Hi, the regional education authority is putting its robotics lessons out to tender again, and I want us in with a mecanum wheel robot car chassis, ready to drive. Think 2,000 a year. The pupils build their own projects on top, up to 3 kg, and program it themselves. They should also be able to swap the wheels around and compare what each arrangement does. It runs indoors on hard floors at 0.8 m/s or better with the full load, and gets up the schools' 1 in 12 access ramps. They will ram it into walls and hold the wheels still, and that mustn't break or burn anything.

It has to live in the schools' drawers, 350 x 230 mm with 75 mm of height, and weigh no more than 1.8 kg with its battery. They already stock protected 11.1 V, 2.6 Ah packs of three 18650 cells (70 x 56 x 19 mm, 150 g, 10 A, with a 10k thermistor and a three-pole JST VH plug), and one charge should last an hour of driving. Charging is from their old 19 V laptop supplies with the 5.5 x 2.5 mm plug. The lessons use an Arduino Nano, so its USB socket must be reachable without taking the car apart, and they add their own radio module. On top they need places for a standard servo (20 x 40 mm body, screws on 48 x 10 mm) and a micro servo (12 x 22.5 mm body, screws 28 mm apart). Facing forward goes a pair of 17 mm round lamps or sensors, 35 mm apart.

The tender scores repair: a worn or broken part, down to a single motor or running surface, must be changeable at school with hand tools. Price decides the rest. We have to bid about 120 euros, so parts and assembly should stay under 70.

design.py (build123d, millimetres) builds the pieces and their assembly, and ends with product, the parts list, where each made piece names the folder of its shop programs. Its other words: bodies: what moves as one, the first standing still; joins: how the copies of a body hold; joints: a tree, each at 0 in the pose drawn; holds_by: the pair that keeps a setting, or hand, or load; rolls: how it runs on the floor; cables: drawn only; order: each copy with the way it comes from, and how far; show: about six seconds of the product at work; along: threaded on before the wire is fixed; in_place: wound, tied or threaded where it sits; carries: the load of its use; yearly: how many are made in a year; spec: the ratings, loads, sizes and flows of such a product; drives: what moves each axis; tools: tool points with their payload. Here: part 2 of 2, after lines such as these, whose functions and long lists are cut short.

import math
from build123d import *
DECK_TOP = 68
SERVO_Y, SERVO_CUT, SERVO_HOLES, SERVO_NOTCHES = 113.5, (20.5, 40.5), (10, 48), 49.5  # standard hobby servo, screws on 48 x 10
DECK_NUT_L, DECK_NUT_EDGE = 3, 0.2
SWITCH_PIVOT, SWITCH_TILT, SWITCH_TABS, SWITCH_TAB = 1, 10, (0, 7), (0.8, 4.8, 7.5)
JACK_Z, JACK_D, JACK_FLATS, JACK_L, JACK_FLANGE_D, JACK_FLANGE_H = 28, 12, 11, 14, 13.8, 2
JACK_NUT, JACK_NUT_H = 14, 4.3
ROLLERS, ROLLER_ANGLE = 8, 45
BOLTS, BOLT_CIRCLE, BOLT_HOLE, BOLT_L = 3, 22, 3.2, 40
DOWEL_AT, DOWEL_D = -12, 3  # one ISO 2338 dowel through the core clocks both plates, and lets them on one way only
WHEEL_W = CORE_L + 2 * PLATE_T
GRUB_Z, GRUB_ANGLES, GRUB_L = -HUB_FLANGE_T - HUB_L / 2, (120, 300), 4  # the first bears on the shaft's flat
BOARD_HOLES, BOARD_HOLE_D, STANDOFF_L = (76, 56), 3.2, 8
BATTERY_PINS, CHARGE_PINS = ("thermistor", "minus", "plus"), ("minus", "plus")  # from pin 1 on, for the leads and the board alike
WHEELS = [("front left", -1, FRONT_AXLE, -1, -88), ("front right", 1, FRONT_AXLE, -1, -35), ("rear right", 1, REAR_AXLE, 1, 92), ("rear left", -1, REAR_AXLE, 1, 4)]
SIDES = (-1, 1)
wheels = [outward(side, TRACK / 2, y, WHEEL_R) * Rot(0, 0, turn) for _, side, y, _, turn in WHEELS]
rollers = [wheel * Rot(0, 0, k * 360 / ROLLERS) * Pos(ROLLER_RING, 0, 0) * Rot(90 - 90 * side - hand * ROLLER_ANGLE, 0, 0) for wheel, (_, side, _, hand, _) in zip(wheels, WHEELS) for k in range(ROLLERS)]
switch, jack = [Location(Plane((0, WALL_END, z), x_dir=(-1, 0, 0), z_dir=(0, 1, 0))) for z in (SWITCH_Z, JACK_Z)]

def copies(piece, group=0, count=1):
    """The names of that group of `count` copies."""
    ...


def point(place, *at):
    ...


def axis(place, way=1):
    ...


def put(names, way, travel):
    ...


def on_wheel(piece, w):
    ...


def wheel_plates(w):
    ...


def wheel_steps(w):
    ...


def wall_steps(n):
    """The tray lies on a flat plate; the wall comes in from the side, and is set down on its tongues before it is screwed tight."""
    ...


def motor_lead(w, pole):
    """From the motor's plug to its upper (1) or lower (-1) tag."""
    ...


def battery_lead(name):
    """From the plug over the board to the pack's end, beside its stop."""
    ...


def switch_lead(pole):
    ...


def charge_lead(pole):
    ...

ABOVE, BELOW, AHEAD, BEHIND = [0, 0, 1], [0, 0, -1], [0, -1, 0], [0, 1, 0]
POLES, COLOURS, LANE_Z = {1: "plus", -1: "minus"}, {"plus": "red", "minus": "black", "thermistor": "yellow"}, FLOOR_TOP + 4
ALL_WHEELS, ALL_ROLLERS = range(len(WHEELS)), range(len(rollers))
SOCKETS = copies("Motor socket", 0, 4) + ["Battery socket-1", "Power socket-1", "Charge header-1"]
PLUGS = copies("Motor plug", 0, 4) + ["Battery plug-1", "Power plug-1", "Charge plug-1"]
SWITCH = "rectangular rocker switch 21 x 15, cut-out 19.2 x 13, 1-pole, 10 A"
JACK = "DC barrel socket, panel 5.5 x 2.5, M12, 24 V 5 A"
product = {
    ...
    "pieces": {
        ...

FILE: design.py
        "Deck nut": {"bought": f"STANDOFF M2.5x{DECK_NUT_L}", "finish": "blackened steel"},
        "Standoff": {"bought": f"STANDOFF M3x{STANDOFF_L}"},
        "Set screw": {"bought": f"ISO4026 M3x{GRUB_L}", "finish": "blackened steel"},
        "Wheel bolt": {"bought": f"ISO4762 M3x{BOLT_L}", "finish": "nickel"},
        "Wheel nut": {"bought": "ISO10511 M3", "finish": "nickel"},
        "Wheel dowel": {"bought": f"ISO2338 {DOWEL_D}x{WHEEL_W}"},
        "Roller nut": {"bought": "ISO4032 M2", "finish": "nickel"},
        "Motor socket": {"bought": "JST XH board socket, 2 poles, 3 A", "material": "PA6", "finish": "white plastic", "grams": 0.2},
        "Motor plug": {"bought": "JST XH plug, 2 poles, 3 A", "material": "PA6", "finish": "white plastic", "grams": 0.2},
        "Battery socket": {"bought": "JST VH board socket, 3 poles, 10 A", "material": "PA6", "finish": "white plastic", "grams": 1.1},
        "Battery plug": {"bought": "JST VH plug, 3 poles, 10 A", "material": "PA6", "finish": "white plastic", "grams": 1.2},
        "Power socket": {"bought": "JST VH board socket, 2 poles, 10 A", "material": "PA6", "finish": "white plastic", "grams": 0.8},
        "Power plug": {"bought": "JST VH plug, 2 poles, 10 A", "material": "PA6", "finish": "white plastic", "grams": 0.8},
        "Charge header": {"bought": "JST PH board socket, 2 poles, 2 A", "material": "PA6", "finish": "white plastic", "grams": 0.11},
        "Charge plug": {"bought": "JST PH plug, 2 poles, 2 A", "material": "PA6", "finish": "white plastic", "grams": 0.08},
        "Battery": {"bought": "lithium-ion battery pack 3S 18650, 11.1 V 2.6 Ah, 10 A, with protection board and 10k thermistor", "material": "lithium cells in PVC sleeve", "finish": "black plastic", "grams": 150},
        "Battery strap": {"bought": "hook-and-loop strap 12 x 200", "material": "fabric", "finish": "black fabric", "grams": 1.5},
        "Battery pad": {"bought": "self-adhesive EVA foam pad 24 x 9 x 3", "material": "foam", "finish": "black foam", "grams": 0.1},
        "Cable clip": {"bought": "self-adhesive cable clip 12 x 12", "material": "PA6", "finish": "black plastic", "grams": 0.6},
        "Nose edging": {"bought": "rubber U edging for 2 mm sheet, 6 x 6.5, 68 long, legs nicked at the bend", "material": "rubber", "finish": "black rubber", "grams": 2.6},
        "Deck edging": {"bought": "rubber U edging for 1.5 mm sheet, 5.5 x 6.5, 106 long", "material": "rubber", "finish": "black rubber", "grams": 4},
        "Switch housing": {"bought": SWITCH, "material": "PA6", "finish": "black plastic", "grams": 3},
        "Switch rocker": {"bought": SWITCH, "material": "PA6", "finish": "black plastic", "grams": 1},
        "Charge socket": {"bought": JACK, "material": "PA6-GF30", "finish": "black plastic", "grams": 2, "threads": [{"male": True, "d": JACK_D, "pitch": 1, "from": [0, 0, -JACK_L], "to": [0, 0, 0]}]},
        "Charge contacts": {"bought": JACK, "material": "brass", "finish": "nickel", "grams": 0.44},
        "Charge socket nut": {"bought": "panel nut M12 x 1", "material": "brass", "finish": "nickel", "grams": 2, "threads": [{"male": False, "d": JACK_D, "pitch": 1, "from": [0, 0, -JACK_NUT_H], "to": [0, 0, 0]}]},
    },
    "bodies": {
        "frame": ["Floor tray-1"],
        "rocker": ["Switch rocker-1"],
        **{WHEELS[w][0]: [*copies("Gearmotor shaft", w), *copies("Coupling", w), *copies("Set screw", w, 2), *copies("Wheel core", w), *copies("Wheel dowel", w), *copies("Wheel cap", w), *wheel_plates(w),
                          *copies("Wheel bolt", w, BOLTS), *copies("Wheel nut", w, BOLTS), *on_wheel("Roller pin", w), *on_wheel("Roller nut", w)] for w in ALL_WHEELS},
        **{f"roller {r + 1}": copies("Roller tyre", r) + copies("Roller tube", r) for r in ALL_ROLLERS},
    },
    "joins": [
        # Nuts and standoffs are self-clinching: after anodising the sheet is squeezed into an undercut of their shanks
        *[[name, "Floor tray-1", "press"] for name in copies("Tray nut", 0, 6) + copies("Standoff", 0, 4)],
        *[[name, f"Side wall-{n + 1}", "press"] for n in (0, 1) for name in copies("Deck nut", n, 2)],
        *[[f"Roller tyre-{r + 1}", f"Roller tube-{r + 1}", "overmould"] for r in ALL_ROLLERS],
        *[[f"Wheel dowel-{w + 1}", f"Wheel core-{w + 1}", "press"] for w in ALL_WHEELS],
        *[[name, "Driver board-1", "solder"] for name in SOCKETS],
        *[[plug, socket, "snap"] for plug, socket in zip(PLUGS, SOCKETS)],
        *[[name, other, "tie"] for name in copies("Battery strap", 0, 2) for other in ("Battery-1", "Floor tray-1")],
        *[[name, "Floor tray-1", "glue"] for name in copies("Cable clip", 0, 2) + copies("Battery pad", 0, 2)],
        ["Switch housing-1", "Floor tray-1", "snap"],
        *[[f"Nose edging-{n + 1}", f"Side wall-{n + 1}", "glue"] for n in (0, 1)],
        ["Deck edging-1", "Deck-1", "glue"],
        *[[f"Wheel cap-{w + 1}", f"Wheel core-{w + 1}", "press"] for w in ALL_WHEELS],
    ],
    "joints": [
        *[{"name": f"{WHEELS[w][0]} wheel", "type": "hinge", "on": "frame", "moves": WHEELS[w][0], "at": point(wheels[w]), "axis": [1, 0, 0]} for w in ALL_WHEELS],
        *[{"name": f"roller {r + 1}", "type": "hinge", "on": WHEELS[r // ROLLERS][0], "moves": f"roller {r + 1}", "at": point(rollers[r]), "axis": axis(rollers[r])} for r in ALL_ROLLERS],
        {"name": "power", "type": "hinge", "on": "frame", "moves": "rocker", "at": point(switch, 0, 0, SWITCH_PIVOT), "axis": ABOVE, "range": [0, 2 * SWITCH_TILT], "holds_by": ["Switch rocker-1", "Switch housing-1"]},
    ],
    # The torques are estimates; they and the unloaded speed hold at 12 V; the pack gives 12.6 V full and 11.1 V on average.
    "drives": [{"joint": f"{WHEELS[w][0]} wheel", "by": copies("Gearmotor case", w) + copies("Gearmotor shaft", w), "rated": 0.1, "peak": 0.4, "speed": 350 * 6} for w in ALL_WHEELS],
    "rolls": {"along": AHEAD, "wheels": [[f"{WHEELS[w][0]} wheel", *on_wheel("Roller tyre", w)] for w in ALL_WHEELS]},
    "tools": [{"on": "Deck-1", "at": [0, SERVO_Y, DECK_TOP], "payload_kg": 3}],
    "carries": [{"on": ["Deck-1"], "newtons": 30}],
    # Motor rail, 11.1 V, 7.2 A with all four stalled: pack, 18 AWG pair, J5 (three poles, so that it takes no other plug), 10 A fuse, J6, rocker switch (it cuts all drives), J6,
    # a shunt whose limiter holds the four bridges to 7.9 A when the wheels reverse.
    # Each motor, 0.5 A rated, 1.8 A stalled: a bridge of four MOSFETs (it brakes by shorting) with a UCC27524 gate driver, a resettable fuse that trips on a stall, J1 to J4, a 24 AWG pair soldered to the tags.
    # Logic rail, 5 V, 70 mA: the Arduino Nano's regulator, fed from the motor rail, whose voltage it reads. The firmware is the buyer's, and is loaded through the left port.
    # Radio: the buyer's module stands on the deck, outside the metal; its lead comes in at the right port to J7, on pins that USB doesn't use.
    # Charging, from the buyer's 19 V laptop supply (15 to 24 V, 1 A): barrel socket, a 24 AWG pair, J8, 2 A fuse, blocking diode (the socket is dead without a supply, and safe from a reversed one),
    # CN3703 charger (1 A, 12.6 V; the pack's thermistor stops it when the cells are too cold or hot), 2 A fuse, the 10 A fuse, J5; it works with the switch off.
    # There are no encoders or brakes.
    "cables": [*[motor_lead(w, pole) for w in ALL_WHEELS for pole in POLES], *[battery_lead(name) for name in BATTERY_PINS], *[wire(pole) for wire in (switch_lead, charge_lead) for pole in POLES]],
    "order": [
        {"put": ["Floor tray-1"]},
        *[put(copies("Tray nut", n, 3), [-SIDES[n], 0, 0], 5) for n in (0, 1)],
        put(copies("Standoff", 0, 4), BELOW, 12),
        put(["Switch housing-1", "Switch rocker-1"], BEHIND, 25),
        put(["Charge socket-1", "Charge contacts-1"], BEHIND, 25),
        put(["Charge socket nut-1"], AHEAD, 20),
        *wall_steps(0),
        *wall_steps(1),
        put(copies("Cable clip", 0, 2), ABOVE, 60),
        *[{"put": copies("Battery pad", n), "path": [[0, -3 * SIDES[n], 0], [0, 0, 60]]} for n in (0, 1)],
        {"group": "board", "steps": [{"put": ["Driver board-1"]}, put(SOCKETS, ABOVE, 6)]},
        put(["@board"], ABOVE, 60),
        put(copies("Board screw", 0, 4), ABOVE, 20),
        put(["Battery-1"], ABOVE, 60),
        {"put": copies("Battery strap", 0, 2), "in_place": "threaded"},
        put(PLUGS, ABOVE, 15),
        {"group": "deck", "steps": [{"put": ["Deck-1"]}, put(["Deck edging-1"], BEHIND, 10)]},
        put(["@deck"], ABOVE, 40),
        *[put(copies("Deck screw", n, 2), [SIDES[n], 0, 0], 10) for n in (0, 1)],
        *[step for w in ALL_WHEELS for step in wheel_steps(w)],
    ],
    "show": [
        {"move": {"power": 2 * SWITCH_TILT}, "seconds": 0.4},
        {"move": {"roll": 300}, "seconds": 2},
        {"move": {"roll": 0}, "seconds": 2},
        {"move": {f"roller {r + 1}": 720 for r in ALL_ROLLERS}, "seconds": 1.5},
    ],
    "spec": {"grams": 1600, "volts": 11.1},
}
